Subject: Running robots for the technical colleges

Dear design office,

The provincial education authority is preparing a tender for a child-sized humanoid robot that runs on two legs. Our technical colleges will teach legged motion with it and enter it in road races. We expect to buy 500 a year. Among offers that meet the requirements the lowest price wins, so please aim at €30,000 each.

It must run at 2.5 m/s on level tarmac, and for two hours on one charge. Our gait studies put the mean draw at 165 W. The supply is 48 V, to suit the colleges' chargers. The pack must be changed at the roadside in under a minute, without tools.

Our running software commands 18 driven joints. It asks for peaks of 150 N m at a knee and 72 N m at an ankle, and a landing puts 900 N on one foot.

The robot may stand 1.3 m tall at most and weigh 30 kg, since students lift it. It wears ordinary laced children's running shoes, size 33, 222 mm long and 88 mm wide outside, which the colleges replace themselves. Each arm carries 0.5 kg hung on the wrist; the hands need not grip. A forward depth camera and a 40 TOPS computer go on board for vision work.

It runs outdoors in dry weather, at 0 to 35 °C, in dust and grit. It will fall, and a fall on to an arm should not end its race. A handler running behind must be able to hold it up. A person beside it, and the handler by radio, must each be able to cut the motors' power. The pack travels to events, so it must pass UN 38.3, and its enclosure must meet UL 94 V-0.

We know you as a precision machine shop. Tooling money is limited to €150,000 in all, and a small team assembles the robots with hand tools.

Kind regards,
Procurement, Technical Education

# The design

The foot sets the loads. A landing puts 900 N on it, and the ankle must hold that on the ball: 900 N × 0.080 m = 72 N m, so the stiff foot plate ends 80 mm ahead of the ankle. In mid-stance I allow a shank leaning forward 33°, with the force through the ankle. The knee then stands 270 × sin 33° = 147 mm ahead of the ankle, which asks 900 × 0.147 = 132 N m of the 150.

I take a thigh of 200 mm, a shank of 270 and an ankle 60 above the road. The hip is at 530 and the crown at 1,180. At 2.5 m/s the leg sweeps back at 2.5 / 0.53 = 4.7 rad/s, or 45 rpm.

Eighteen joints divide as five in each leg and four in each arm. Six and three would also do, with an ankle that rolls. But a 0.4 kg drive 470 mm below the hip adds 0.4 × 0.47² = 0.09 kg m² to every swing, and the arm loses its yaw. The hip can place the foot sideways, so I keep five.

**Keeping the weight off the shin**

A drive at the knee would be simplest, but its motor's 0.46 kg would ride 200 mm down the leg. I put the knee drive on the hip pitch axis, in the thigh's outer half, and work the knee through a parallelogram with 36 mm cranks. The rod pulls 150 / 0.036 = 4.2 kN in mid-range. At both ends of the 130° travel the crank stands 25° from the rod's line, and the pull is 9.9 kN. That is too much for a belt in a 26 mm slot. A steel rod of 8 × 10 mm sees 9,900 / 80 = 124 MPa, and 9,900 / 60 = 165 beside the bushes in its eyes.

The knee pin carries rod and stance together, (9.9 + 0.9) / 2 = 5.4 kN on each bearing. A ball bearing of 15 × 35 × 11 is good for about 3.7 kN static; the cylindrical roller bearing of that size takes 10.2.

The ankle drive sits 69 mm below the knee and works the foot by a second rod on 24 mm cranks. With the foot level that rod is pressed with 72 / 0.024 = 3.0 kN. Its 6 × 8 mm section buckles at π² × 210,000 × 144 / 202² = 7.3 kN. At one end of travel the force can reach 72 / (0.024 × cos 49.6°) = 4.6 kN. The ankle turns in two dry spherical bearings, which need no greasing.

**Two hip axes that lean**

A level roll drive behind the hip would, with its ring, hang 57 mm below the pitch axis, just where the heel comes up. I lean the roll axis 45° upward to the rear and the yaw axis 45° forward. The roll drive's ring then stays 36 mm above the pitch axis. The price is that pure turning needs both drives.

With the foot under the robot's middle, 84 mm from these axes, each takes 30 × 9.81 × 0.084 × 0.71 = 17.5 N m at rest and 900 × 0.084 × 0.71 = 54 N m in a landing. The drives give 20 rated and 60 at the peak.

**Eighteen drives from few parts**

The price aim rules out bought strain-wave gearboxes and torque sensors. A machine shop can cut planetary gears, and these can be driven backwards by a landing. One stage of 4.6 to 1 would ask the motor for 34 N m. Two stages, 4.6 × 5.5 = 25.3 with 3% lost in each, ask for 6.3, which a 114 × 16 mm frameless motor gives. All stages of a drive share one ring gear. Torque is read from motor current.

| Drive | Joints | Ratio | Rated / peak N m |
|---|---|---|---|
| Large | hip pitch, knee | 25.3 | 50 / 150 |
| Medium | hip yaw, roll | 17.6 | 20 / 60 |
| Ankle | ankle | 96 | 24 / 72 |
| Small | arm | 22.6 | 4.5 / 12 |

The large drive turns at up to 160 rpm against the 45 of the stance leg; the other leg must swing forward faster. Ankle and arm drives share motor size, rotor hub and driver board. A crossed roller bearing carries each output. Suns and planets are hobbed in 16MnCr5, ring gears cut in 42CrMo4, and housings and output carriers turned in 7075.

An arm held straight out with its load asks 0.5 × 9.81 × 0.38 = 1.9 N m. A 2 kg arm adds about 3.7. That 5.6 is above the rated 4.5 and below the peak of 12, so it is a short pose.

**Links that open down the middle**

Forging or casting dies for the leg links would eat the tooling money, so these are milled from 7075. Each thigh and shank is two halves, split on the leg's middle plane. Pockets, bearing seats and rod room are then cut from the open side, and the knee and ankle pins are held at both ends. The larger moulds go to the head, neck, torso and battery shells, in PC-ABS with 1.5° of draft on the torso's and head's sides.

Load-bearing shells would have to hold shoulders and sling in 2.2 mm of plastic. Instead a box of 6061 plates, 6 and 8 mm thick, carries shoulders, sling and head, and the shells take little more than the pull of the battery's latch and the push on the stop button.

**Pack, cables and stopping**

Two hours at 165 W is 330 Wh. Twenty-six 21700 cells, 13 in series and two abreast, give 48 × 8 = 384 Wh. The pack slides into the back on two bevelled acetal rails that centre it before its socket, and a leaf spring latches it. The hand that draws it also presses the latch.

One power and bus cable runs from drive to drive down each limb, 6 mm thick in the leg, 4 mm in the arm and on the last stretch to the ankle drive, with slack for each joint that it crosses. At the hip it is clipped to the rear and underside of the pitch drive. The radio's stop output and a chest button lie in series, and either opens the motor switch. There are no brakes, so the robot then folds. Two M8 swivel eyes on the frame take the handler's rope.

**Building it**

Drives are built and run in first. The pelvis gets its waist post and the yaw drives, then the hips follow outward to the thigh's inner half. The finished shank is hung in, and the thigh closed with the half that carries the knee drive. The frame, boards, shells, head and battery come next, and the arms last. Every drive has its own plug, but changing a hip pitch or knee drive means opening the thigh, and an ankle drive both thigh and shank.

**Against the brief**

- Height: met, 1,180 mm.
- Mass: missed. I estimate 34.4 kg; the limbs are heavy. One-leg standing then takes 20 N m at hip yaw and roll, all of their rating. At least 4.4 kg must come off, and what the new shoulder adds, first from the leg links and drive housings. Whether these can spare so much and stay strong enough has still to be worked out.
- 18 joints, 48 V, camera and computer: met.
- 150 and 72 N m: reached at the drives by calculation, with nothing to spare for friction in the rods' bushes. That has to be worked out, and the motors' peak raised to suit; tooth life is to be tested.
- 900 N on one foot: held by the drives by calculation, at 2.7 times the estimated weight, while the force passes within 150 / 0.9 = 167 mm of the hip and knee axes. A landing with the foot further ahead would overload them; the gait must avoid it, which is to be tested. The stress in links and brackets is still to be calculated.
- 2.5 m/s: to be tested; the hip's 160 rpm suffice for the 45 in stance. Speeds in the swing, and the knee's mean load against its rated 50 N m, have yet to be worked out.
- Two hours: 384 / 165 = 2.3 h by calculation; to be tested. If the draw grows with the weight, only 2.3 × 30 / 34.4 = 2.0 h remain, so the excess must come off first.
- Pack change in a minute: no tools needed; the time is to be tested.
- Shoes: met, 222 × 88 mm. A foam last on the foot plate fills them.
- 0.5 kg on the wrist: met with the arm hanging, only briefly with it held out.
- Dust and temperature: to be tested. The drives are sealed and the knees have felt rings. The ankle bearings would lie open in the 1.5 mm beside the foot, so felt rings fill that too. The torso is open at its vents and round the hip yaw drives; its fan is therefore dustproof, and its boards are coated like the drives'.
- Falls: missed. The shoulder pitch bearing takes 1.8 kN along a hanging arm, 1.8 + 2 × 1.8 × 73 / 42.5 = 8.0 of its 8.36 kN, but that force puts 1.8 × 25.5 = 46 N m on the slim shoulder roll bearing, which I estimate is good for 35. The roll drive must get the pitch drive's thicker bearing. That is 55 mm across and would cover the drive's screws on their 50 mm circle, so the shoulder has to be laid out anew; it grows heavier, and the moment has to be worked out again. So has the force of a real fall, as the pitch bearing has little to spare.
- Holding by a handler: to be tested, and needed, as there are no brakes. Whether the frame's lugs hold is not shown: the pull acts 51 mm behind their two M5 screws, which must be checked by a sum. A rope pulled straight up draws the eyes across their axis, for which plain eye bolts are not rated. I therefore take swivel eyes, which cost more; each is rated for 200 kg from any side, 200 / 34.4 = 5.8 times the robot's mass.
- Cutting the motors' power: met by the chest button, and by radio with the hand transmitter that is bought with each receiver.
- UN 38.3: to be tested. V-0: met by the plastic of case and lid, and by their plug, button and gauge, which are bought to it too.
- Price and tooling: not costed. Shared drive parts, own gears, milled links and the lack of brakes and torque sensors serve them. Both must be costed for 500 robots a year before release.
- Hand tools: missed at the battery lid, which is welded ultrasonically. It must be screwed or glued, or the pack bought closed.

Two limits remain for the software. The hip pitch drives end 81 − 48 − 9 = 24 mm from the robot's middle, so one hip can turn fully inward only while the other turns outward. And one leg's drives could together draw 99 A at their peaks, while its cable takes 60 A for 0.2 s; an arm's could draw 24 A against 20, and the motor switch passes 66 A in all. The gait's own currents are not known yet; if they are higher, cables and switch must grow.

The model that follows still has the slim shoulder roll bearings, the welded battery lid, and all its weight. I hold back its release until the shoulder, the lid and the weight are put right and the open sums done.

design.py (build123d, millimetres) builds the pieces and their assembly, and ends with product, the parts list, where each made piece names the folder of its shop programs. Part 1 of 5:

FILE: design.py
"""Child-sized running humanoid with 18 driven joints. x is its right, y forward, z up."""
import functools
import math
from bisect import bisect
from collections import defaultdict
from dataclasses import dataclass, replace
from itertools import accumulate

from build123d import *


# ---------------------------------------------------------------- skeleton, from the middle of the hip pitch axis
HIP_X, HIP_TILT, HIP_CROSS = 84, 45, 114  # yaw and roll axes: place, lean, and their crossing along the roll axis
LEG_X, THIGH, SHANK, ANKLE_HEIGHT = 110, 200, 270, 60
SHOULDER_X, SHOULDER_Z, ARM_OFFSET, UPPER_ARM, FOREARM = 170, 393, 16, 166, 215
HIP_HEIGHT = 453
STRIDE = {
    "left": {"hip yaw": 6, "hip roll": -2, "hip pitch": -18, "knee": 53, "ankle": -16, "shoulder pitch": 1, "shoulder roll": 28, "arm yaw": -13, "elbow": 110},
    "right": {"hip yaw": -6, "hip roll": 4, "hip pitch": 54, "knee": 49, "ankle": 4, "shoulder pitch": -47, "shoulder roll": 21, "arm yaw": 11, "elbow": 59},
}
RANGES = {"hip yaw": (-40, 40), "hip roll": (-20, 35), "hip pitch": (-45, 110), "knee": (0, 130), "ankle": (-45, 45),
          "shoulder pitch": (-150, 150), "shoulder roll": (-10, 120), "arm yaw": (-90, 90), "elbow": (0, 120)}  # from standing straight; one hip yaws fully inward only while the other yaws outward

# ---------------------------------------------------------------- fits and screws
LEAD_IN = 0.4
PRESS = 0.078  # ring gear in its housing, on the diameter
TIGHT = 0.02  # seats of pressed pins and pivot bearings are reamed or bored so much under; a wrapped bush is so much over its H7 seat
JOURNAL = 0.005  # k5: journals stand so much over their bearings' bores, and slim bearings' seats so much under
ROTOR_SEAT = 0.012  # N7: the seats of the rear rotor bearing and the spindle's bearing are bored so much under
RUNNING = 0.02  # f7: what runs in a bush or slides in a ring is so much under
CHROME = 0.015  # on the cranks' pins, which are drawn without it
EASY = 0.03  # E7: holes that a pin slides into are reamed so much over
NIP = 0.1  # housing and carrier stand back so far, so that the links' screws clamp the output bearing's rings
FLOAT = 0.2  # end play of the front rotor bearing
BOND = 0.06  # gap for retaining compound, on the diameter
SLIP = 0.04  # spigots and pins, off the shaft
ROOM = 0.4  # round a drive in its sleeve, on the diameter
GAP = 0.5  # between faces that turn against each other
CLEARANCE = {2.5: 2.9, 3: 3.4, 4: 4.5, 5: 5.5, 6: 6.6}
COUNTERBORE = {3: 6, 4: 7.5, 5: 9, 6: 11}
SUNK = {3: (6.72, 1.86, 2), 4: (8.96, 2.48, 2.5), 5: (11.2, 3.1, 3)}  # ISO 10642 heads: across, high, key
BEARINGS = {"692": (2, 3.2, 6, 3), "685": (5, 6.9, 11, 5), "686": (6, 8.2, 13, 5), "698": (8, 11.5, 19, 6), "NJ202": (15, 21.9, 35, 11), "GE10": (10, 15, 19, 6)}  # bore, inner ring, outside, width
WIDER = {"GE10": 1.5}  # its inner ring, on each side
OTHER_BEARINGS = {"692": ("shielded miniature ball bearing 692-2Z", 0.3), "NJ202": ("cylindrical roller bearing NJ202, C0 10.2 kN", 48), "GE10": ("maintenance-free spherical plain bearing GE10C, C0 21 kN", 12)}  # and grams


# ---------------------------------------------------------------- drive modules: z = 0 is the housing's front face, the output looks along +z
@dataclass(frozen=True)
class Plug:
    name: str
    length: float  # of its body, from the socket's mouth
    height: float
    amperes: int  # lasting; twice that in pulses
    grams: float
    latch: str = ""

    lead = property(lambda p: PLUG_FLOOR + p.height / 2)  # height of the cables over the board


@dataclass(frozen=True)
class Stage:
    name: str
    sun: int  # teeth
    face: float  # width of the planets
    pin: float  # the planets' pins; those of the output stage run on through the carrier as its dowels
    planets: int = 3


@dataclass(frozen=True)
class Drive:
    name: str
    family: str  # whose rotor hub, board and cover it takes
    gears: str  # whose gears and motor winding it takes
    outside: float
    length: float  # of the housing
    module: float
    ring: int  # teeth of the one ring gear in which all stages run
    stages: tuple  # from the output back to the motor
    roller: tuple  # crossed roller bearing: bore, outside, width
    proud: float  # that bearing stands out of the housing, as the pilot for the link
    lip: float  # the carrier's shoulder behind that bearing
    ring_seat: float  # narrower than the bearing's, so that the ring gear passes it
    balls: tuple  # the rotor's sealed bearings: in the housing's wall, and in the carrier
    hexagon: tuple  # the sun shaft's end: across flats, length
    stator: tuple  # outside, bore, stack, slots
    drum: float  # seat of the magnet ring
    cover: tuple  # rim height, whole height, diameter of the crown
    window: tuple  # for the plugs: width, from this radius outward
    cover_screws: tuple  # count, circle
    seat: float  # thickness of the link's flange
    seat_screws: tuple  # count, circle, thread, length
    output_screws: tuple  # angles, circle, thread, grip
    plug: Plug
    pockets: tuple = ()  # between the housing's screws: width, half length

    def planet(self, k):
        return (self.ring - self.stages[k].sun) // 2

    def orbit(self, k=0):
        return self.module * (self.ring + self.stages[k].sun) / 4

    def disc_back(self, k):
        """Of the carrier of a stage behind the output's."""
        return self.gear_back - END_PLAY - k * DISC - (k - 1) * PLANET_ROOM

    def planet_back(self, k):
        return self.disc_back(k) - (PLANET_ROOM + self.stages[k].face) / 2 if k else self.gear_back

    first = property(lambda d: len(d.stages) - 1)  # the motor's own stage
    pin = property(lambda d: d.stages[0].pin)
    open_bearing = property(lambda d: d.roller[2] == 5)  # the slimmest have no seals of their own
    nose = property(lambda d: d.proud + PILOT)
    roller_back = property(lambda d: d.proud - d.roller[2])
    key_floor = property(lambda d: d.roller_back - RING_KEY[1] - 0.2)
    carrier_back = property(lambda d: d.roller_back - d.lip)
    gear_front = property(lambda d: d.carrier_back - GAP)
    gear_back = property(lambda d: d.gear_front - d.stages[0].face)
    ring_back = property(lambda d: d.planet_back(d.first))
    wall_front = property(lambda d: d.disc_back(d.first) - PLANET_ROOM)
    wall_back = property(lambda d: d.stack_front + END_TURNS + GAP)
    boss = property(lambda d: BEARINGS[d.balls[0]][2] / 2 + 1.5)  # radius round the rear rotor bearing
    pin_length = property(lambda d: 2 * round((d.nose + DOWEL - d.gear_back) / 2))
    back = property(lambda d: -d.length)
    board_front = property(lambda d: d.back + BOARD)
    stack_back = property(lambda d: d.board_front + BOARD_GAP + END_TURNS)
    stack_front = property(lambda d: d.stack_back + d.stator[2])
    hub_floor = property(lambda d: d.stack_back + (1 + BEARINGS[SPINDLE_BEARING][3] if d.family == "Small" else GAP))
    shaft = property(lambda d: BEARINGS[d.balls[0]][0])
    shaft_tip = property(lambda d: d.carrier_back + BEARINGS[d.balls[1]][3] - GAP)
    shaft_end = property(lambda d: d.hub_floor + GAP * (d.family == "Small"))
    shaft_bore = property(lambda d: SPINDLE + (0.5 if d.family == "Small" else 1))
    spindle = property(lambda d: round(d.nose - GAP - d.stack_back + OUTPUT_MAGNET[1], 1))
    board = property(lambda d: d.stator[0] + 2)
    room = property(lambda d: d.board / 2 - (1.5 if d.family == "Medium" else 2.1))  # in the cover's foot
    bridges = property(lambda d: d.board / 2 - (7.7 if d.family == "Small" else 13.1))  # radius of the transistors
    socket = property(lambda d: d.window[0] - 3)
    post = property(lambda d: 1.6 if d.family == "Small" else 3)  # holes for the socket's power pins
    post_row = property(lambda d: 5 if d.family == "Small" else 3)  # from the socket's back
    lamp = property(lambda d: (-20, 21) if d.family == "Large" else (8, 0))
    socket_height = property(lambda d: 5.5 if d.family == "Small" else 7.5)


PILOT, DOWEL, END_TURNS, BOARD, BOARD_GAP, BACKLASH, COVER_WALL = 2, 4, 2, 1.6, 2.4, 0.05, 1.5
END_PLAY, DISC, ROLLER, PLANET_BUSH = 0.3, 2.5, 6, (1.5, 4)  # stages behind the output's: room before the carrier, its thickness, length of its pins; wall and length of the planets' bushes
PLANET_ROOM = PLANET_BUSH[1] + FLOAT
SUN_PLAY = 0.05  # on the diameter: the hollow suns float round the sun shaft, and their planets centre them
LEG_PLUG, ARM_PLUG, END_PLUG = Plug("Large drive plug", 18, 8.5, 30, 6, "thumb latch"), Plug("Small drive plug", 22, 6.6, 10, 3, "side latches"), Plug("Elbow plug", 9, 5.6, 10, 1.5)
LARGE = Drive("Large", "Large", "Large", 127, 48, 0.8, 108, (Stage("output", 30, 8, 8), Stage("first", 24, 3, 6)), (80, 96, 8), 3, 1.5, 95, ("698", "686"), (7.2, 10),  # 25.3 to 1
              (114, 95, 16, 36), 88, (2.5, 9, 98), (26, 40), (10, 121), 8, (10, 110, 5, 12), ((30, 90, 150, 210, 270, 330), 45, 6, 5), LEG_PLUG, (12, 6.5))
MEDIUM = Drive("Medium", "Medium", "Medium", 108, 42, 0.8, 96, (Stage("output", 30, 6, 6), Stage("first", 30, 3, 6)), (70, 86, 8), 3, 1.5, 85, ("698", "686"), (7.2, 8),  # 17.6 to 1
               (95, 76, 12, 24), 69, (11, 11, 106), (26, 19), (8, 102), 8, (8, 97, 4, 12), ((30, 150, 210, 330), 44, 5, 7), LEG_PLUG, (7, 9))
SMALL = Drive("Small", "Small", "Small", 60, 43, 0.4, 90, (Stage("output", 24, 8, 4), Stage("first", 24, 3, 4)), (30, 41, 5), 2, 1, 40.6, ("686", "685"), (5, 5),  # 22.6 to 1
              (47, 31, 13, 18), 26, (3, 7.5, 45), (16, 11), (4, 54), 6, (6, 50, 3, 10), ((60, 180, 300), 21, 4, 3), ARM_PLUG, (5.5, 6))
SHOULDER = replace(SMALL, name="Shoulder", roller=(30, 55, 10), proud=8, lip=2, seat=12, seat_screws=(8, 64, 3, 16), pockets=())  # its bearing takes 1.8 kN along the arm in a fall
ELBOW = replace(SMALL, plug=END_PLUG)
ANKLE = replace(SMALL, name="Ankle", gears="Ankle", length=50.5, module=0.5, stages=(Stage("output", 30, 9, 6, 5), Stage("middle", 30, 3, 4, 4), Stage("first", 18, 3, 4)),  # 96 to 1
                roller=(40, 51, 5), ring_seat=50.6, seat_screws=(8, 58, 3, 10), output_screws=((36, 108, 180, 252, 324), 30, 4, 3), pockets=())
ANKLE_NOSE = (64, 30)  # its housing is wider round the gears, inside the calf: diameter, length
PLANET_HOLES = {("Large", 0): (20.5, 4.5), ("Large", 1): (20.5, 7.5), ("Medium", 1): (16.5, 4.5)}  # by drive and stage: circle, diameter
CARRIER_HOLES = {"Large": (65, 9.5), "Medium": (58, 7)}  # blind, five between each pair of pins: circle, diameter
DISC_HOLES = {"Large": (44, 12), "Medium": (43, 11)}  # in the first carrier, two between each pair of pins: circle, diameter
HUB_HOLES = {"Large": (12, 64, 12), "Medium": (8, 48, 12)}  # in the rotor's web: count, circle, diameter
THRUST_WASHER = (6, 0.4)  # over the pin's diameter, thickness
SPINDLE, SPINDLE_BEARING = 2, "692"  # it brings the output's angle to the board; in the small sizes its free end runs in the rotor hub
OUTPUT_MAGNET, MAGNET_ROOM = (5, 2.5), 6.1  # diametric, on the spindle: outside, thickness; the hub's pocket round it
CODE_RING, CODE_RADIUS = (15, 29, 2), 11.24  # on the rotor, with two tracks of 32 and 31 pole pairs: bore, outside, thickness; the place of its chip, 0.4 off its face
X_RINGS, X_CORD, X_REBATE = {30: 34.65, 40: 44.17}, 1.78, (1.6, 2.2)  # sizes 028 and 031, before the open output bearings: bore by the bearing's bore; cord; the rebate's depth and length
BOARD_EAR = 4  # clocks the driver board
COVER_SEAL = (1.2, 0.9)  # an O-ring presses the board on its seat: cord, depth of its rebate
HEAT_BOSS, HEAT_PAD = (6, 20, 2), 1.5  # over each half bridge: width, length, height above the board; the pad as sold, which the transistors squeeze a third
RING_KEY = (4, 6)  # round keys, bonded between ring gear and housing: diameter, length
PHASES = (90, 180, 270)
SOCKET, SILL, PLUG_FLOOR = 8, 1.7, 1.9  # length of a board's socket; heights over the board of the window's sill and of a plug's underside
BOOT_SQUEEZE, BOOT_LEAN = 0.3, 4  # on each side, in the cover's window; degrees by which the frame round the socket's mouth leans back, where the mould shuts
LENS, VOLTS = 3, 48  # the lamps of drives under a shell or cap are read with that off
GUARD = (4, 32, 9, 1.5, 34)  # on the roll drives: thickness, radius of its two windows, half the bar between them, how far that is sunk, where the plug's notch begins
TRUNNION = (20, 5)  # on the elbow drive's cover, in a bush of the fork's outer cheek: diameter, length

# ---------------------------------------------------------------- pelvis and hips
YAW_FACE = 74  # front of the yaw drive, from the crossing
ROLL_FACE = 116  # front of the roll drive, from the hip's middle
PITCH_FACE, KNEE_FACE = 81, 128  # fronts of the two large drives, from the robot's middle
CUP_D, CUP_TOP, BRIDGE_W, BRIDGE_TOP = 114, 102, 76, 82
BRIDGE_SCREWS = [(x, y) for x in (-13, 13) for y in (-24, 24)]
BRIDGE_DOWELS = [(0, -12), (0, 12)]
ROLL_RING_D, ROLL_SLEEVE, HIP_PAD_D, HIP_WEB = 114, 8, MEDIUM.roller[0] + 4, 75
PITCH_RING_D, PITCH_SLEEVE, ROLL_GRIP = 133, 2, 11
PELVIS_COVER, PELVIS_COVER_SCREWS = (68, 1, 1), [(0, -28), (0, 28)]  # under and behind the bridge: width, thickness, bend radius
CLIP = (9, 10, 1)  # P-clips keep the leg cable out of the gap between the hips: from screw to cable, width, wall
CLIP_WEBS, CLIP_Z = (54, 126), -16.5  # their screws: round the pitch drive from its plug, and along it

# ---------------------------------------------------------------- legs: x from the leg's middle plane; outlines are (y, z, radius) wrapped in turn, a negative radius is hollow
DRUM_R, DRUM_IN, DRUM_OUT, KNEE_HALF, KNEE_SLOT = 66.5, -19, 48, 27, 13
THIGH_EDGES, SHANK_EDGE = {1: 10, -1: 9}, 7  # roundings: of the thigh's outer and inner half, and of the shank
THIGH_SWELL, THIGH_WAIST, THIGH_CROWN = (45, 71), 95, (13, 44, 1.5)  # the outer flank swells to the drum: height, reach; the inner one falls back about this radius; both are crowned: middle, half width, rise
HUB_FACING = (108, 0.3)  # the inner flank is faced flat round its hub: diameter, depth
THIGH_OUTLINE = [(0, 0, DRUM_R), (-264, -190, -240), (0, -THIGH, 24), (27, -198, 24)]
THIGH_CHANNEL = (-262.5, -192.5, 240)  # down the back, as wide as the knee's slot
THIGH_ROOM = [(0, 0, 63.7), (-52, -74, -19), (-21, -131, 5), (-8, -144, 5), (38, -144, 5), (63, -68, -20)]
THIGH_POCKETS = [([(-24, -79, 8), (-25, -92, 8), (-18, -130, 8), (-6, -142, 8), (40, -142, 9), (46, -88, 9), (38, -76, 8)], 16.5),
                 ([(-21, -103, 8), (-16, -130, 8), (-6, -142, 8), (38, -142, 9), (42, -98, 9)], 22.5), ([(-8, -116, 8), (-4, -142, 8), (32, -142, 8), (34, -112, 8)], 25),
                 ([(33, -177, 10), (32, -199, 10)], 23), ([(-12, -174, 5), (16, -174, 5)], 23)]  # and their depths
DRUM_POCKETS = [(74, 15, 33), (80, 27, 27), (84, 35, 22.5)]  # arcs in the cover's thick root: radius, width, depth
THIGH_SLOT, SLOT_X = [(-17, -103, 6), (3, -103, 6)], -24  # in the inner flank; the plugs pass it before its rubber goes in
DRUM_NOTCH, ANKLE_WAY = [(-23, -62, 4.5), (-15, -65, 4.5)], (-4, -146, 7)  # the cables leave along the knee drive, and the ankle's lead by a hole above the knee
THIGH_WAY = (-15, -103)  # the cable enters the thigh
SPLICE, SPLICE_AT = (8, 10, 18), (21, -7, -120)  # the ankle lead's fuse, taped to the floor of the cover's pocket
THIGH_SCREWS, THIGH_GRIP = [(54, -78), (48.5, -156), (-39.5, -78), (-21, -149)], 17
THIGH_DOWELS = [(56, -63), (-45, -63)]
KNEE_BEARING, ANKLE_BEARING, PIVOT_WASHER = "NJ202", "GE10", 3
KNEE_BOSS, KNEE_FELT = 20, (33, 1.2)  # felt rings on the tongue's bosses shut the knee bearings: outside, thickness
ANKLE_FELT = (24, WIDER[ANKLE_BEARING])  # and others, on the shank's cheeks, the ankle bearings: likewise
KNEE_JOURNAL, ANKLE_JOURNAL = (15, 10), (12, 8)  # the cranks' outboard bushes: bore, length
OVERTRAVEL = 3  # knee and ankle meet solid stops at most so far past their ranges, before a rod touches or passes dead centre
KNEE_OPENING = -164  # the slot for the shank's tongue begins here
KNEE_CRANK, KNEE_LEAD = 36, 25  # crank and lever: radius, and angle ahead of the leg's line
TONGUE_R = 17  # round the knee pin
KNEE_ROD = (10, 10, 11, 14, 8)  # thickness of its eyes, width, eye radius, pin, thickness of its shank
KNEE_SETTING = 80  # bent so far, the knee is pinned through the inner cheek and the lever while its encoder is zeroed
CALF, CALF_R, CALF_IN, CALF_OUT, CRANK_ROOM = (16, -69), 37, -33, 47, 32.5  # the ankle drive's barrel
SHANK_FLANKS = {1: [(28, 62), (37, 45), (46, 35.5), (60, 29.5), (80, 25), (110, 21.5), (160, 19), (230, 16)],
                -1: [(26, 44), (36, 31), (46, 26.5), (60, 24.5), (80, 22.5), (110, 20.5), (160, 18.5), (230, 16)]}  # they fall away all round the barrel: (radius, half width)
ANKLE_FACE, ANKLE_SLOT, ANKLE_R = 15.5, 9, 17
SHANK_OUTLINE = [(*CALF, CALF_R), (6, -80, 33), (-416, -225, -400), (0, -SHANK, ANKLE_R)]
SHANK_SCREWS, TONGUE_SCREW, SHANK_DOWELS = [(-17, -99), (-11, -168), (-8, -233)], (17, -21), [(2, -23), (2, -168)]
SHANK_POCKETS = [([(-15, -114, 6), (-11, -156, 6), (25, -156, 6), (32, -112, 6)], 18, 18), ([(-15, -114, 6), (-13, -132, 6), (28, -132, 6), (32, -112, 6)], 22, 20),
                 ([(-15, -114, 6), (-14, -119, 6), (30, -119, 6), (32, -112, 6)], 26, 22), ([(-9, -180, 6), (-6, -221, 6), (14, -228, 6), (21, -180, 6)], 16, 16),
                 ([(18, -150, 6), (17, -185, 6)], 16, 16)]  # and their depths in body and cover
ANKLE_CRANK = 24
ANKLE_ROD = (8, 8, 7, 8, 6)
ROD_ROOM, SHIN_HOOD = [(24.5, -80), (10, -255), (31, -255), (44, -80)], (2, -185)  # for the ankle rod; the wall over it: thickness, lower end
ROD_PIN_HEAD, E_CLIP = (11, 1.5), (6, 12, 0.7)  # on the foot's rod pin: across, high; DIN 6799: groove, outside, thickness
FOOT_RIB = ANKLE_SLOT - WIDER[ANKLE_BEARING]
FOOT_PLATE = (-46, 80, 44, -34, 5)  # heel, ball, width, underside, thickness; before the ball the shoe bends
FOOT_HUB, FOOT_EYE, HEEL_BLEND = 11, 7, (-28, -19, -10)  # radii of its rib
SHOE_ROWS = [(-74, -43, 43, -60, 32, (2.2, 3.2), -50), (-22, -41, 41, -60, 26, (2.4, 3.2), -49), (20, -35, 35, -59.5, 22, (2.8, 3), -44), (52, -39, 39, -60, 19, (2.5, 3.1), -45),
             (82, -44, 44, -60, 3, (2.4, 3.2), -46), (148, -43, 43, -58, -4, (2.5, 3), -38)]  # sole and upper in one form, widest low in the sole
SHOE_ENDS, WELT, UPPER_WALL = dict(start=(38, "dome"), end=(48, "dome"), count=32), 0.8, 3.5  # the upper stands back from the sole by the welt
SOLE_TOP = [(-90, -22), (-30, -24), (30, -32), (100, -33), (160, -26)]  # (y, z)
FLEX_GROOVES, HEEL_GROOVE, TREAD = (50, 14, 6, 3), [(0, -36, 15), (0, 32, 8)], 2.5  # first, pitch, count, width; outline of the horseshoe; depth of both
COLLAR, LAST_DECK = (-50, 52, 21.5), -22  # the shoe's opening: back, front, half width; the last's top under it

# ---------------------------------------------------------------- arms
SHOULDER_FACE, SHOULDER_D, SHOULDER_FLANGE, RIB_CIRCLE = 110, 72, 7, 66
BARREL_R, SHOULDER_HALF, SHOULDER_BACK, BRACKET_R, BRACKET_PAD_R = 33, 32, -44, 29, 24
SHOULDER_EDGE, BRACKET_EDGE, BRACKET_CORNER = 4, 5, 16  # roundings: the barrel's ends, the bracket's outer edge, its bend
CAP_SEAT, CAP_SKIRT = 18.3, 1.4  # the barrel ends so far forward of the middle; its cap laps the drive's cover
BLANK, BLANK_PEGS = 4, 2  # the bracket's back is a lid over the screws: thickness, length of its pegs
CAP_GRIP, CAP_NOTCH = 5, 5.8  # under the heads of the shoulder cap's screws, and over its plug
SOCKET_Z, COLLAR_D, COLLAR_END = -39, 63, -100  # from the shoulder roll axis
ARM_YAW_FACE = SOCKET_Z - SMALL.cover[0] + SMALL.back
ELBOW_HALF, ELBOW_NECK_D, ELBOW_SPIGOT_D, ELBOW_SCREW_Z = 28, 61, 50, 50
FORK_HALF, FORK_BALL, FORK_R, FORK_FLOOR, FORK_END, FORK_SPIGOT = 36, 42.5, 28, -36.5, -60, (30, 12)
FORK_BOWL, FORK_GUSSET = (20, -33, 15), (22, -26)  # the bowl's rounding; where its gussets begin, and their ridge
FOREARM_D, WRIST_D, WRIST_Z, FIST_D, CUFF_D, FIST_CORE = 38, 23, -186, 46, 26, (18, 40)
QUARTERS = (45, 135, 225, 315)

# ---------------------------------------------------------------- torso and head; rows are (z, left, right, back, front, fullness, parting)
WALL, NECK_WALL, SEAM = 2.2, 2.5, 0.3
END_DRAFT = 0.014  # slope of the shells' flat ends
ARMPIT_X, ARMPIT = 109, 345  # the arm cables leave the seam here
UPRIGHT = Plane((0, 0, 0), x_dir=(0, 0, 1), z_dir=(0, 1, 0))
NECK_WAIST = (476, -42, 42, -43, 38, 2, 0)  # one skin runs from the hips over the shoulders up to here, where the head's goes on
TORSO_ROWS = [(106, -94, 94, -66, 72, 4.5, 0), (170, -100, 100, -76, 80, 4.5, 0), (230, -102, 102, -79, 84, 4.5, 0), (300, -104, 104, -84, 87, 4.5, 0),
              (355, -112, 112, -91, 86, 3.8, 0), (390, -119, 119, -86, 82, 3.4, 0), (412, -120, 120, -76, 76, 3.1, 0), (427, -115, 115, -64, 66, 2.8, 0),
              (437, -99, 99, -56, 56, 2.6, 0), (445, -79, 79, -52, 49, 2.3, 0), (454, -61, 61, -48, 44, 2.1, 0), (464, -48, 48, -45, 40, 2, 0), (471, -43.5, 43.5, -43.5, 38.5, 2, 0), NECK_WAIST]
TORSO_ENDS = dict(start=(20, "flat"), count=48)
NECKLINE = (420, 72, 59, 20)  # the seam between neck and torso, an upright oval cone: at this height its half width and half depth; its lean
TORSO_GATE = (86, 440.8)  # (x, z) in the seam beside the neck
HIP_NOTCH = [(-130, 166), (-78, 170), (-28, 219), (0, 221), (0, 191), (59, 132), (0, 73), (-130, 73)]  # (y, z), for the yaw drives
BAY = (86, 361, -64, 30)  # the battery's recess: half width, top, floor, corner radius
GRIP = (70, 358, -34, 20)  # over the pack it goes deeper, for the hand: likewise
VENTS = (8, 12, 373, 4, 13)  # count, pitch, height, slot width and length
SLING = (93, -73, 407)  # the swivel eyes' seats
FRAME_X, FRAME_T, DECK_Z, DECK_T, FRAME_TOP, FRAME_FRONT, BULKHEAD_Y = 76, 6, 218, 8, 436, 64, 14
FRAME_BACK = BAY[2] + WALL
FRAME_MID = FRAME_X + FRAME_T / 2
DECK_SCREWS, TOP_SCREWS, BULKHEAD_SCREWS = (-45, -5, 45), (-28, 28), (240, 290, 345)
CHEST_SCREWS, BACK_SCREWS, TOP_HALF = (252, 350), (240, 318), 33
WAIST_HALF, WAIST_SCREWS = 19, [(x, y) for x in (-13, 13) for y in (-32, 26)]
CASE, CASE_R, CASE_DRAFT = (72, 227, 335, 4), 10, 0.6  # battery case: half width, bottom, top, front; its corners and its draft
STOP_BUTTON = (35, 71, 394)  # its seat, a flat on the chest; latched 4.5 down, its head still stands clear of the shell
PANEL, PANEL_R = (85, 183, 341, -80), 20  # its lid: half width, bottom, top, outer face; its corners
LATCH = (36, 20, 0.4, 10)  # a leaf spring on the case: width, width of its tongue, thickness, rise in degrees
LATCH_Y, LATCH_ROOT, LATCH_LENGTH, LATCH_BEND = -10, 11, 46, 2  # its bend; how far it reaches before and behind that; the bend's radius
CARD = (168, 94, 264)  # width, height, middle
POWER_BOARD = (136, 58, 258)  # width, height, middle
POWER_HOLES = [(x, y) for x in (-63, 63) for y in (-24, 24)]
BATTERY_LEADS, FUSE_PEG = [(-9, -15), (9, -15)], (-9, 0)  # on the power board, whose y points down
OUTLETS = {"right leg": (MEDIUM, (-44, 20), 90), "left leg": (MEDIUM, (44, 20), 90), "left arm": (SMALL, (-52, -13), 270), "right arm": (SMALL, (52, -13), 270)}
FEEDS = {"AI computer": (-39, -13), "Motion computer": (-29, -23), "Fan": (-27, -13), "Radio receiver": (32, -23), "Stop button": (20, -23)}
UNITS = {"AI computer": (100, 79, 30, 336, 1), "Motion computer": (92, 50, 18, 358, -1), "Fan": (40, 40, 10, 404, -1)}  # on the bulkhead: width, height, depth, middle, side
STANDOFF = 6
NECK_TOP, NECK_SPIGOT = 528, (34.5, 9)  # the top of the neck post; the neck's spigot in the head: radius, height
HEAD_ROWS = [NECK_WAIST, (480, -41, 41, -42.5, 41, 2, 2), (484, -43, 43, -42, 56, (2.2, 2), 8), (491, -48, 48, -42, 69, (2.4, 1.9), 16), (505, -55, 55, -41, 77, (2.4, 1.8), 22),
             (518, -60, 60, -43, 80, (2.4, 1.8), 20), (530, -64, 64, -55, 82, (2.3, 1.9), 14), (545, -67, 67, -69, 83, (2.3, 2.2), 6), (565, -69, 69, -77, 83, 2.3, 0), (650, -69, 69, -79, 80, 2.3, 0)]
HEAD_ENDS = dict(end=(60, "dome"), count=48)
POST_T, NECK_SCREWS = 8, (-24, 24)
SKULL_SCREWS, FACE_SCREWS = [(-60, 556), (-66, 574)], [(72, 548), (66, 602)]  # (y, z) on the head frame's edge
TAG = (34, 533, 581)  # on the back of the head: half width, bottom, top
CAMERA, CAMERA_POST = (64, 22, 18, 50, 575), 12  # width, height, depth, its back, its middle; the head frame behind it


# ---------------------------------------------------------------- lofted bodies
def cross_section(x, y0, y1, z0, z1, n, mid, slope, side, tilt):
    """The outline across X at x: y0 to y1 wide at height mid, z0 to z1 high. n: 2 an ellipse, 3 full, 6 nearly square; (above, below) if they differ. Both halves lean in from mid by slope, the draft; a half leans along x by tilt."""
    y, half, edges = (y0 + y1) / 2, (y1 - y0) / 2, []
    for high, power in zip((z1 - mid, z0 - mid), n if isinstance(n, tuple) else (n, n)):
        if abs(high) < 1e-6:
            edges.append(Edge.make_line((x, y1, mid), (x, y0, mid)))
            continue
        lean = min(slope * abs(high), 0.6 * half)
        turns = [k * math.pi / 400 for k in range(401)]
        rise = [abs(math.sin(t)) ** (2 / power) if 0 < k < 400 else 0 for k, t in enumerate(turns)]
        fine = [Vector(x + tilt * abs(high) * r, y + (half - lean * r) * math.copysign(abs(math.cos(t)) ** (2 / power), math.cos(t)), mid + high * r) for t, r in zip(turns, rise)]
        run = [0, *accumulate((b - a).length for a, b in zip(fine, fine[1:]))]
        spots = [(bisect(run, s := run[-1] * k / 12) - 1, s) for k in range(1, 12)]
        points = [fine[0], *(fine[i] + (fine[i + 1] - fine[i]) * ((s - run[i]) / (run[i + 1] - run[i])) for i, s in spots), fine[-1]]
        ways = [Vector(way * tilt * abs(high), -lean, way * high).normalized() * (run[-1] / 12) for way in (1, -1)]
        edges.append(Edge.make_spline(points, ways, parameters=list(range(13)), scale=False))
    return Wire([edges[side < 0], Edge.make_line((x, y0, mid), (x, y1, mid))] if side else edges)


def rounded(s, depth, how):
    """Rows that close the end s over depth: a "dome", a barrel about "y" or "z" (which narrows at its tip, for draft), or "flat" with an edge of that radius."""
    x, y0, y1, z0, z1, n, mid = s
    y, out = (y0 + y1) / 2, []
    for f in (0.12, 0.2, 0.3, 0.4, 0.5, 0.6, 0.7, 0.8, 0.87, 0.93, 0.97, 0.99, 1):
        fy, fz = {"dome": (f, f), "y": (1, f), "z": (f, 1 - (1 - f) ** 4 * 1.3), "flat": (1, 1)}[how]
        edge = abs(depth) * (1 - f) * (how == "flat")
        out.append((x + depth * (1 - math.sqrt(1 - f * f)), y + (y0 - y) * fy + edge, y + (y1 - y) * fy - edge, mid + (z0 - mid) * fz + edge, mid + (z1 - mid) * fz - edge, n, mid))
    return out


def even(rows, count):
    """Rows at even steps, on curves that pass through the given ones and never overshoot them: a loft through uneven sections bulges."""
    flat = [(*r[:5], *(r[5] if isinstance(r[5], tuple) else (r[5], r[5])), r[6]) for r in rows]
    steps = [math.hypot(b[0] - a[0], max(abs(v - u) for u, v in zip(a[1:5], b[1:5]))) for a, b in zip(flat, flat[1:])]
    rates = [[(v - u) / h for u, v in zip(a, b)] for a, b, h in zip(flat, flat[1:], steps)]
    slopes = [rates[0], *([2 * p * q / (p + q) if p * q > 0 else 0 for p, q in zip(a, b)] for a, b in zip(rates, rates[1:])), rates[-1]]
    out = []
    for i in range(count):
        s, k = i * sum(steps) / (count - 1), 0
        while k < len(steps) - 1 and s > steps[k]:
            s, k = s - steps[k], k + 1
        t, h = s / steps[k], steps[k]
        r = [(1 + 2 * t) * (1 - t) ** 2 * a + t * (1 - t) ** 2 * h * p + t * t * (3 - 2 * t) * b + t * t * (t - 1) * h * q for a, b, p, q in zip(flat[k], flat[k + 1], slopes[k], slopes[k + 1])]
        out.append((*r[:5], (r[5], r[6]), r[7]))
    return out


def inset(row, rows, wall):
    """The row inside a wall: each of its four sides stays that far from the curve through the same side of all rows."""
    near = [(r, math.copysign(math.sqrt(wall ** 2 - (r[0] - row[0]) ** 2), wall)) for r in rows if abs(r[0] - row[0]) <= abs(wall)]
    inmost = max if wall > 0 else min
    return (row[0], *(way * inmost(way * r[i] + reach for r, reach in near) for i, way in enumerate((1, -1, 1, -1), 1)), *row[5:])


def laid(rows, wall=0.0, start=None, end=None, count=20):
    (x0, *first), *middle, (x1, *last) = rows
    fine = even([(x0 + (start[0] if start else 0), *first), *middle, (x1 - (end[0] if end else 0), *last)], 1201)
    first, *middle, last = [inset(row, fine, wall) for row in fine[::20]]
    rows = [(x0, *first[1:]), *middle, (x1, *last[1:])]
    for way, how in ((1, start), (-1, end)):
        first, *rest = rows[::way]
        ending = rounded((first[0] + way * wall, *first[1:]), way * max(how[0] - wall, 1), how[1]) if how else [(first[0] - way, *first[1:])] * bool(wall) + [first]
        rows = (ending + rest)[::way]
    return even(rows, count)


def body(rows, wall=0.0, start=None, end=None, count=20, side=0, draft=1.5, at=Plane.XY):
    """A smooth solid along X through rows (x, y0, y1, z0, z1, n, mid), lofted through count sections; mid = z0 (a flat bottom) is for solid bodies with square or dome ends only.
    start, end: (depth, "dome", "y", "z" or "flat") closes that end inside the first or last x, round or with an edge radius, and the next row lies further in than depth; None cuts it square and leaves it open.
    With wall: the room inside, which runs past an open end. side: 1 or -1 gives only what lies above or below mid; a room then reaches 1 past it, so that a half shell is the one less the other. at: where X, Y and Z lie."""
    rows = [(*r[:6], r[6] - side * bool(wall)) for r in laid(rows, wall, start, end, count)]
    near = [(rows[max(k - 1, 0)], rows[min(k + 1, len(rows) - 1)]) for k in range(len(rows))]
    steep = [min(math.hypot(1, max(abs(b[1] - a[1]), abs(b[2] - a[2])) / (b[0] - a[0])), 4) for a, b in near]
    tilt = lambda x: abs(side) * END_DRAFT * (bool(start) * (rows[-1][0] - x) - bool(end) * (x - rows[0][0])) / (rows[-1][0] - rows[0][0])
    return Solid.make_loft([at * cross_section(*r, math.tan(math.radians(draft)) * s, side, tilt(r[0])) for r, s in zip(rows, steep)])


# ---------------------------------------------------------------- features, each added to the piece that is being built
CUT, KEEP = Mode.SUBTRACT, Mode.INTERSECT
BASE = (Align.CENTER, Align.CENTER, Align.MIN)
X, Y, Z = Vector(1, 0, 0), Vector(0, 1, 0), Vector(0, 0, 1)


def polar(radius, angle):
    return radius * math.cos(math.radians(angle)), radius * math.sin(math.radians(angle))


def bolt_circle(count, diameter):
    return [polar(diameter / 2, (k + 0.5) * 360 / count) for k in range(count)]


def facing(origin, z_dir, x_dir=None):
    return Plane(origin, x_dir=x_dir, z_dir=z_dir)


def radial(radius, angle, z):
    """A plane on a round wall, looking outward."""
    return facing((*polar(radius, angle), z), (*polar(1, angle), 0), Z)


def turned(points, at=Plane.XY, mode=Mode.ADD):
    """Revolves (radius, z) about the plane's normal; a third number chamfers that corner."""
    corners = []
    for before, point, after in zip(points[-1:] + points[:-1], points, points[1:] + points[:1]):
        here = Vector(point[:2])
        corners += [here + (Vector(other[:2]) - here).normalized() * point[2] for other in (before, after)] if len(point) > 2 else [here]
    with BuildSketch(facing(at.origin, -at.y_dir, at.x_dir)) as half:
        Polygon(*corners, align=None)
    revolve(half.sketch, Axis(at.origin, at.z_dir), mode=mode)


def rounds(spots, diameter, z0, z1, at=Plane.XY, mode=Mode.ADD):
    with Locations(at), Locations(*[(x, y, min(z0, z1)) for x, y in spots]):
        Cylinder(diameter / 2, abs(z1 - z0), align=BASE, mode=mode)


def holes(spots, diameter, z0, z1, at=Plane.XY):
    rounds(spots, diameter, z0, z1, at, CUT)


def drilled(mouths, diameter, depth):
    """A hole into the face at each plane."""
    with Locations(*mouths), Locations((0, 0, -depth)):
        Cylinder(diameter / 2, depth + 1, align=BASE, mode=CUT)


def countersunk(mouths, thread, depth):
    r, hole = SUNK[thread][0] / 2, CLEARANCE[thread] / 2
    for mouth in mouths:
        turned([(0, 1), (r + 1, 1), (hole, hole - r), (hole, -depth), (0, -depth)], mouth, CUT)


def block(x0, x1, y0, y1, z0, z1, mode=Mode.ADD):
    with Locations(((x0 + x1) / 2, (y0 + y1) / 2, (z0 + z1) / 2)):
        Box(abs(x1 - x0), abs(y1 - y0), abs(z1 - z0), mode=mode)


def wrapped(circles):
    """The face inside a band laid anticlockwise round (x, y, radius); a negative radius is a hollow, 0 a sharp corner."""
    runs = []
    for (ax, ay, ar), (bx, by, br) in zip(circles, circles[1:] + circles[:1]):
        heading = math.atan2(by - ay, bx - ax) - math.asin((br - ar) / math.hypot(bx - ax, by - ay))
        out = Vector(math.sin(heading), -math.cos(heading))
        runs.append((Vector(ax, ay) + out * ar, Vector(bx, by) + out * br))
    edges = []
    for (start, end), (following, _) in zip(runs, runs[1:] + runs[:1]):
        edges.append(Edge.make_line(start, end))
        if (following - end).length > 1e-6:
            edges.append(Edge.make_tangent_arc(end, end - start, following))
    return Face(Wire(edges))


def cornered(points):
    return Face(Wire.make_polygon(points))


def oblong(x0, x1, y0, y1, r):
    return wrapped([(x0 + r, y0 + r, r), (x1 - r, y0 + r, r), (x1 - r, y1 - r, r), (x0 + r, y1 - r, r)])


def prism(outline, z0, z1, at=Plane.XY, mode=Mode.ADD):
    extrude(at.offset(z0) * outline, z1 - z0, dir=at.z_dir, mode=mode)


def drafted(x0, x1, z0, z1, r, y0, y1, draft):
    """A rounded box along y, of these sizes at y0, that widens by the draft angle toward y1."""
    g = abs(y1 - y0) * math.tan(math.radians(draft))
    return Solid.make_loft([(Plane.XZ.offset(-y) * oblong(x0 - e, x1 + e, z0 - e, z1 + e, r + e)).outer_wire() for y, e in ((y0, 0), (y1, g))], ruled=True)


def gear_outline(module, teeth, tip, root, thinning):
    """Involute teeth of 20 degrees, the first on +x; tip and root in modules from the pitch circle."""
    pitch, pressure = module * teeth / 2, math.radians(20)
    base, outer, inner = pitch * math.cos(pressure), pitch + module * tip, pitch - module * root
    involute = lambda angle: math.tan(angle) - angle
    thick = module * math.pi / 2 - thinning
    half = lambda r: math.degrees(thick / (2 * pitch) + involute(pressure) - involute(math.acos(min(base / r, 1))))
    radii, edges = (max(base, inner), (max(base, inner) + outer) / 2, outer), []
    for k in range(teeth):
        middle = k * 360 / teeth
        for way in (-1, 1):
            flank = [polar(r, middle + way * half(r)) for r in radii]
            edges.append(Edge.make_three_point_arc(*flank))
            if base > inner:
                edges.append(Edge.make_line(polar(inner, middle + way * half(inner)), flank[0]))
        edges.append(Edge.make_line(polar(outer, middle - half(outer)), polar(outer, middle + half(outer))))
        edges.append(Edge.make_line(polar(inner, middle + half(inner)), polar(inner, middle + 360 / teeth - half(inner))))
    return Face(Wire(edges))


def hexagon(across_flats):
    return cornered([polar(across_flats / math.sqrt(3), 60 * k) for k in range(6)])


def planet_angles(d, k):
    return range(0, 360, 360 // d.stages[k].planets)


def pin_spots(d, k=0):
    return [polar(d.orbit(k), angle) for angle in planet_angles(d, k)]


def lead_spots(d):
    """Where the stator's three leads reach the board."""
    inset, aside = (3.7, 1.1) if d.family == "Small" else (6.6, 1.9)
    return [tuple(Vector(d.board / 2 - inset, aside).rotate(Axis.Z, angle))[:2] for angle in PHASES]


def thermistor_spot(d):
    return polar(d.board / 2 - 5.5, 218)


def key_spots(d):
    """The two larger sizes key their ring gear, at two webs of the housing; the ankle's press fit holds 117 N m when warm."""
    count = d.seat_screws[0]
    return bolt_circle(count, d.ring_seat + 1)[::count // 2] if d.family != "Small" else []


def heat_spots(d):
    """Over each half bridge's two transistors and its shunt."""
    return [Rot(0, 0, angle) * Pos(d.bridges - 0.5, 2.5) for angle in PHASES]


def output_spots(d):
    return [polar(d.output_screws[1] / 2, angle) for angle in d.output_screws[0]]


def bearing_pilot(d, at):
    """Centres the drive and holds its output bearing in; before an open bearing it has the rebate for a seal."""
    pilot, rebate, floor, lip = d.roller[1] / 2, d.roller[0] / 2 + 2 + X_REBATE[0], d.proud + X_REBATE[1], d.roller[0] / 2 + 2.3
    mouth = [(rebate, d.proud), (rebate, floor), (lip, floor), (lip, d.seat)] if d.open_bearing else [(pilot - 2, d.proud), (pilot - 2, d.seat)]
    turned([(0, 0), (pilot + LEAD_IN, 0), (pilot, LEAD_IN), (pilot, d.proud), *mouth, (0, d.seat)], at, CUT)


def drive_seat(d, at, sleeve=0):
    """In a link's flange: the pilot, the sunk screws, and the sleeve's bore."""
    thread, spots = d.seat_screws[2], bolt_circle(*d.seat_screws[:2])
    bearing_pilot(d, at)
    holes(spots, CLEARANCE[thread], 0, d.seat, at)
    holes(spots, COUNTERBORE[thread], d.seat - thread, d.seat, at)
    if sleeve:
        holes([(0, 0)], (ANKLE_NOSE[0] if d is ANKLE else d.outside) + ROOM, -sleeve, 0, at)


def drive_hub(d, at, root, through, grip=None):
    """On a driven link: the boss that clamps the bearing's inner ring, its pilot, the dowel holes and the screws."""
    pilot, thread = d.roller[0] / 2, d.output_screws[2]
    head = d.nose + (grip or d.output_screws[3])
    if d.open_bearing:
        turned([(0, d.proud), (pilot + 2, d.proud, LEAD_IN), (pilot + 2, root), (0, root)], at)  # led into the seal
    else:
        rounds([(0, 0)], 2 * pilot + 4, d.proud, root, at)
    turned([(0, d.proud), (pilot + LEAD_IN, d.proud), (pilot, d.proud + LEAD_IN), (pilot, d.nose), (0, d.nose)], at, CUT)
    r, floor = (d.pin + EASY) / 2, d.nose + DOWEL + 1
    for spot in pin_spots(d):
        turned([(0, d.nose), (r + LEAD_IN, d.nose), (r, d.nose + LEAD_IN), (r, floor), (0, floor)], Plane(at.location * Pos(spot)), CUT)
    holes(output_spots(d), CLEARANCE[thread], d.nose, head, at)
    if through > head:
        holes(output_spots(d), COUNTERBORE[thread], head, through, at)


# ---------------------------------------------------------------- pieces of the drives
def motor_wall(d):
    """From the ring gear's seat inward to the rear rotor bearing, round its boss, and out again."""
    _, ring, outside, width = BEARINGS[d.balls[0]]
    land, seat, eye, floor = d.ring_seat / 2 - 1.3, (outside - ROTOR_SEAT) / 2, round(ring + 2) / 2, d.wall_front - width
    return [(land, d.ring_back), (land, d.wall_front), (seat, d.wall_front, 0.3), (seat, floor), (eye, floor), (eye, floor - 1), (d.boss, floor - 1), (d.boss, d.wall_back)]


def clip_seats():
    """On four webs of the large housing; a hip uses the two on its rear and lower side"""
    return {angle: radial(LARGE.outside / 2, angle, CLIP_Z) for way in (-1, 1) for angle in (way * web for web in CLIP_WEBS)}


def pocket_floor(d):
    return d.gear_back - 2 if d.family == "Small" else d.ring_back


def make_housing(d, through_bolts=False):
    """Bearings and gears go in from the front, stator and board from behind. The wall between them carries the rotor, and keeps the gears' grease (lithium EP, NLGI 2) from the motor."""
    outside, front, ring, stator, board = d.outside / 2, (d.roller[1] - JOURNAL) / 2, (d.ring_seat - TIGHT) / 2, (d.stator[0] + BOND) / 2, d.board / 2
    step, (nose, reach) = d.roller_back - FLOAT, ANKLE_NOSE
    if d is SHOULDER:
        rim = SHOULDER_D / 2
        mouth = [(outside, -SHOULDER_REACH), (rim, -SHOULDER_REACH), (rim, -NIP, LEAD_IN), (front, -NIP, LEAD_IN), (front, d.roller_back), (front - 3, d.roller_back), (front - 3, SMALL.roller_back), (ring, SMALL.roller_back, LEAD_IN)]
    else:
        rim = [(outside, outside - nose / 2 - reach), (nose / 2, -reach), (nose / 2, -NIP, LEAD_IN)] if d is ANKLE else [(outside, -NIP, LEAD_IN)]
        mouth = [*rim, (front, -NIP, LEAD_IN), (front, step), (ring, step - 0.6)]
    with BuildPart() as part:
        turned([(outside, d.back, LEAD_IN), *mouth, (ring, d.ring_back), *motor_wall(d),
                (stator - 0.8, d.wall_back), (stator - 0.8, d.stack_front), (stator, d.stack_front), (stator, d.board_front, 0.3), (board, d.board_front), (board, d.back)])
        holes([(-board, 0)], BOARD_EAR, d.back, d.board_front)
        if d is SHOULDER:  # a flange, and four ribs that stand on the frame
            with BuildSketch(Plane.XY.offset(-SHOULDER_REACH)) as flutes:
                Circle(SHOULDER_D)
                Circle(outside + 0.3, mode=CUT)
                with Locations(*bolt_circle(4, RIB_CIRCLE)):
                    Circle(3.5, mode=CUT)
                fillet([v for v in flutes.vertices() if abs(v.Y) > 1], 6.5)
            extrude(amount=SHOULDER_REACH - SHOULDER_FLANGE, mode=CUT)
            holes(bolt_circle(4, RIB_CIRCLE), 3, -SHOULDER_REACH, -SHOULDER_REACH + 10)
        if d is LARGE:
            drilled(clip_seats().values(), 3, 9)
        if through_bolts:
            holes(bolt_circle(*d.cover_screws), CLEARANCE[3], d.back, 0)
        else:
            holes(bolt_circle(*d.seat_screws[:2]), d.seat_screws[2], -SHOULDER_FLANGE if d is SHOULDER else -d.seat_screws[3], 0)
            holes(bolt_circle(*d.cover_screws), 3, d.back, d.back + 10)
        if d.pockets:
            with BuildSketch(), PolarLocations((outside + front) / 2, (d.cover_screws if through_bolts else d.seat_screws)[0]):
                SlotCenterToCenter(2 * d.pockets[1], d.pockets[0], rotation=90)
            extrude(amount=pocket_floor(d), mode=CUT)
        if key_spots(d):
            holes(key_spots(d), RING_KEY[0] + SLIP, d.key_floor, 0)
    return part.part


def window_outline(d, squeeze=0):
    return oblong(d.window[1] - squeeze, d.outside / 2 + 8, -d.window[0] / 2 - squeeze, d.window[0] / 2 + squeeze, 3.2)


def cover_pocket(d):
    """The depth round the bosses, under the large cover's sloping edge."""
    return d.cover[1] - COVER_WALL * (2 if d is LARGE else 1)


def make_cover(d):
    """Its O-ring seals on the driver board's rim and presses it down; its face is set with flange sealant. In the two larger sizes three bosses take the transistors' heat.
    The elbow's is centred by its rim in the elbow housing, and has a trunnion."""
    (rim, height, crown), outside, rebate = d.cover, (d.outside + (ROOM - SLIP) * (d is ELBOW)) / 2, COVER_SEAL[1]
    roof, foot = height - COVER_WALL, d.cover_screws[1] / 2 - 3.2
    edge = {"Large": [(outside, rim + 2.5), (crown / 2, height)], "Medium": [(outside, height, LEAD_IN)], "Small": [(outside, rim, 0.2), (foot, rim), (crown / 2, height)]}[d.family]
    inside = [(0, roof), (crown / 2 - 1.2, roof), (d.room, rim - 1)] if d.family == "Small" else [(0, HEAT_BOSS[2]), (d.room, HEAT_BOSS[2], 0.8)]
    with BuildPart() as part:
        turned([(outside, 0, LEAD_IN) if d is ELBOW else (outside, 0), *edge, (0, height), *inside, (d.room, rebate), (d.board / 2, rebate), (d.board / 2, 0)])
        holes(bolt_circle(*d.cover_screws), CLEARANCE[3], 0, height)
        if d.family != "Small":
            with BuildSketch():
                Circle(d.room - 1)
                with Locations(*heat_spots(d)):
                    SlotOverall(HEAT_BOSS[1], HEAT_BOSS[0], rotation=90, mode=CUT)
            extrude(amount=cover_pocket(d), mode=CUT)
        if d is LARGE:
            holes([(0, 0)], 2 * d.bridges - HEAT_BOSS[0] - 2, 0, roof)
            holes(bolt_circle(*d.cover_screws), 9, rim, height)  # scallops for the screws' heads
        if d is ELBOW:
            r, end = (TRUNNION[0] - SLIP) / 2, height + GAP + TRUNNION[1]
            turned([(0, height), (r, height), (r, end, LEAD_IN), (0, end)])
        else:
            holes([d.lamp], LENS, roof, height)
        prism(window_outline(d), SILL, height, mode=CUT)
    return part.part


def boot_outside(d):
    with BuildPart() as part:
        prism(window_outline(d, BOOT_SQUEEZE), 0, max(d.cover[1], d.socket_height + 1.5))
        rounds([(0, 0)], 2 * (d.room + BOOT_SQUEEZE), 0, 20, mode=KEEP)
    return part.part


def boot_forms(d):
    back, half, top = d.window[1] + 1, d.socket / 2, d.socket_height
    mouth = facing((back + SOCKET, 0, top), X.rotate(Axis.Y, -BOOT_LEAN), Y)
    socket = Solid.make_box(SOCKET + 2, d.socket, top + 1, Plane((back, -half, -1)))
    channel = Solid.extrude(SIDE.offset(back) * cornered([(-half - 0.1, SILL), (half + 0.1, SILL), (half + 0.4, 12), (-half - 0.4, 12)]), X * d.room)
    return boot_outside(d), [socket.split(mouth, Keep.BOTTOM)], [channel.split(mouth, Keep.TOP)]


def make_boot(d):
    """Bonded on the board over the socket; it is squeezed in the cover's window. The plug lies in its open channel, and butts on the frame round the socket's mouth."""
    return make_shell(boot_forms(d))


def seal_bore(d):
    return d.board - 2 * COVER_SEAL[0] - 0.1


def make_cover_seal(d):
    with BuildPart() as part:
        Torus((seal_bore(d) + COVER_SEAL[0]) / 2, COVER_SEAL[0] / 2)
    return part.part


def make_output_seal(d):
    """As it lies, squeezed a tenth between its rebate and the link's hub."""
    with BuildPart() as part:
        with BuildSketch(Plane.XZ), Locations(((d.roller[0] + 4 + X_REBATE[0]) / 2, 0)):
            RectangleRounded(X_CORD, X_CORD, X_CORD / 5)
            with PolarLocations(0.62 * X_CORD, 4):
                Circle(X_CORD / 4, mode=CUT)
        revolve()
    return part.part


def make_heat_pad():
    with BuildPart() as part:
        Box(*HEAT_BOSS[:2], HEAT_PAD, align=BASE)
    return part.part


def ring_teeth(d):
    return gear_outline(d.module, d.ring, 1.25, 0.85, -BACKLASH)


def make_ring_gear(d):
    outside, relief = (d.ring_seat + PRESS) / 2, d.ring_seat / 2 - 1.8
    with BuildPart() as part:
        turned([(0, d.ring_back), (outside, d.ring_back, LEAD_IN), (outside, d.roller_back, LEAD_IN), (relief, d.roller_back), (relief, d.gear_front), (0, d.gear_front)])
        prism(ring_teeth(d), d.ring_back, d.gear_front, mode=CUT)
        if key_spots(d):
            holes(key_spots(d), RING_KEY[0] + SLIP, d.key_floor, d.roller_back)
    return part.part

def gear_teeth(d, count, z0, z1):
    prism(gear_outline(d.module, count, 1, 1.25, BACKLASH), z0, z1)


def gear_bore(diameter, face):
    r = diameter / 2
    turned([(0, 0), (r, 0), (r, face - 0.3), (r + 0.3, face), (0, face)], mode=CUT)


def planet_bore(d, k):
    """A press fit for the needle bearing or the bush."""
    return d.stages[k].pin + (2 * PLANET_BUSH[0] if k else 4) - TIGHT


def make_planet(d, k):
    face = d.stages[k].face
    with BuildPart() as part:
        gear_teeth(d, d.planet(k), 0, face)
        if (d.name, k) in PLANET_HOLES:
            circle, diameter = PLANET_HOLES[d.name, k]
            holes(bolt_circle(6, circle), diameter, 0, face)
        gear_bore(planet_bore(d, k), face)
    return part.part


def sun_face(d, k):
    return (d.disc_back(k) - GAP if k else d.gear_front) - d.disc_back(k + 1)


def make_sun(d, k):
    """The rear end of its teeth is the spline by which the carrier behind drives it."""
    with BuildPart() as part:
        gear_teeth(d, d.stages[k].sun, 0, sun_face(d, k))
        gear_bore(d.shaft + SUN_PLAY, sun_face(d, k))
    return part.part


def make_sun_shaft(d):
    """Hollow, with the first stage's sun between the rotor bearings: the front one is pressed on, the rear one slides on and is bonded. The hexagon drives."""
    (flats, length), shaft, front = d.hexagon, (d.shaft - RUNNING) / 2, (BEARINGS[d.balls[1]][0] + JOURNAL) / 2
    with BuildPart() as part:
        turned([(0, d.shaft_end), (shaft, d.shaft_end, 0.3), (shaft, d.carrier_back), (front, d.carrier_back), (front, d.shaft_tip, 0.3), (0, d.shaft_tip)])
        prism(oblong(-8, 8, -8, 8, 1) - hexagon(flats - SLIP), d.shaft_end, d.shaft_end + length, mode=CUT)
        gear_teeth(d, d.stages[-1].sun, d.wall_front, d.wall_front + PLANET_BUSH[1])
        holes([(0, 0)], d.shaft_bore, d.shaft_end, d.shaft_tip)
    return part.part


def floating_seat(d):
    """The front rotor bearing slides in its carrier: the seat's outline, from its mouth to the axis."""
    _, ring, outside, width = BEARINGS[d.balls[1]]
    floor = d.carrier_back + width
    return [(outside / 2, d.carrier_back, 0.3), (outside / 2, floor + FLOAT), (ring / 2 + 1, floor + FLOAT), (ring / 2 + 1, floor + GAP), (0, floor + GAP)]


def between_pins(circle, angles):
    return [polar(circle / 2, pin + angle) for pin in (0, 120, 240) for angle in angles]


def make_carrier(d):
    """The output: it carries the planet pins, the front rotor bearing and the encoder's spindle. Its nose slips into the link."""
    seat, pilot, front = (d.roller[0] + JOURNAL) / 2, (d.roller[0] - SLIP) / 2, d.nose - NIP
    with BuildPart() as part:
        turned([(0, front), (pilot, front, LEAD_IN), (pilot, d.proud), (seat, d.proud - GAP), (seat, d.roller_back), (seat + 1.5, d.roller_back), (seat + 1.5, d.carrier_back), *floating_seat(d)])
        if d.name in CARRIER_HOLES:
            circle, diameter = CARRIER_HOLES[d.name]
            holes(between_pins(circle, range(20, 120, 20)), diameter, d.carrier_back, d.nose - 3)
        holes([(0, 0)], SPINDLE + EASY, d.carrier_back, d.nose)
        holes(pin_spots(d), d.pin - TIGHT, d.carrier_back, d.nose)
        holes(output_spots(d), d.output_screws[2], d.carrier_back, d.nose)
    return part.part


def spline(d, k):
    """In a carrier, for the sun of the stage before it."""
    return gear_outline(d.module, d.stages[k - 1].sun, 1.15, 0.7, BACKLASH - 1.5 * BOND)


def make_stage_carrier(d, k):
    """A steel disc with pressed pins, splined and bonded on the next sun."""
    rim = d.orbit(k) + d.stages[k].pin / 2 + 2
    with BuildPart() as part:
        rounds([(0, 0)], 2 * rim, 0, DISC)
        prism(spline(d, k), 0, DISC, mode=CUT)
        holes(pin_spots(d, k), d.stages[k].pin - TIGHT, 0, DISC)
        if d.name in DISC_HOLES:
            circle, diameter = DISC_HOLES[d.name]
            holes(between_pins(circle, (40, 80)), diameter, 0, DISC)
    return part.part


def make_rotor_hub(d):
    """A drum for the magnet ring, open toward the gears; a spigot on its back centres the code ring."""
    drum, back, front, boss = (d.drum - BOND) / 2, d.stack_back - 1, d.shaft_end + d.hexagon[1], d.hexagon[0] + 0.5
    spigot, end, pocket = (CODE_RING[0] - BOND) / 2, back - 1.5, (BEARINGS[SPINDLE_BEARING][2] - ROTOR_SEAT if d.family == "Small" else MAGNET_ROOM) / 2
    with BuildPart() as part:
        turned([(pocket, end, 0.3), (spigot, end, 0.3), (spigot, back), (drum + 1, back), (drum + 1, d.stack_back), (drum, d.stack_back), (drum, d.stack_front, 0.3), (drum - 1.2, d.stack_front),
                (drum - 1.2, back + 2), (boss, back + 2), (boss, front), (0, front), (0, d.hub_floor), (pocket, d.hub_floor)])
        prism(hexagon(d.hexagon[0]), d.hub_floor, front, mode=CUT)
        if d.name in HUB_HOLES:
            count, circle, diameter = HUB_HOLES[d.name]
            holes(bolt_circle(count, circle), diameter, back, back + 2)
    return part.part
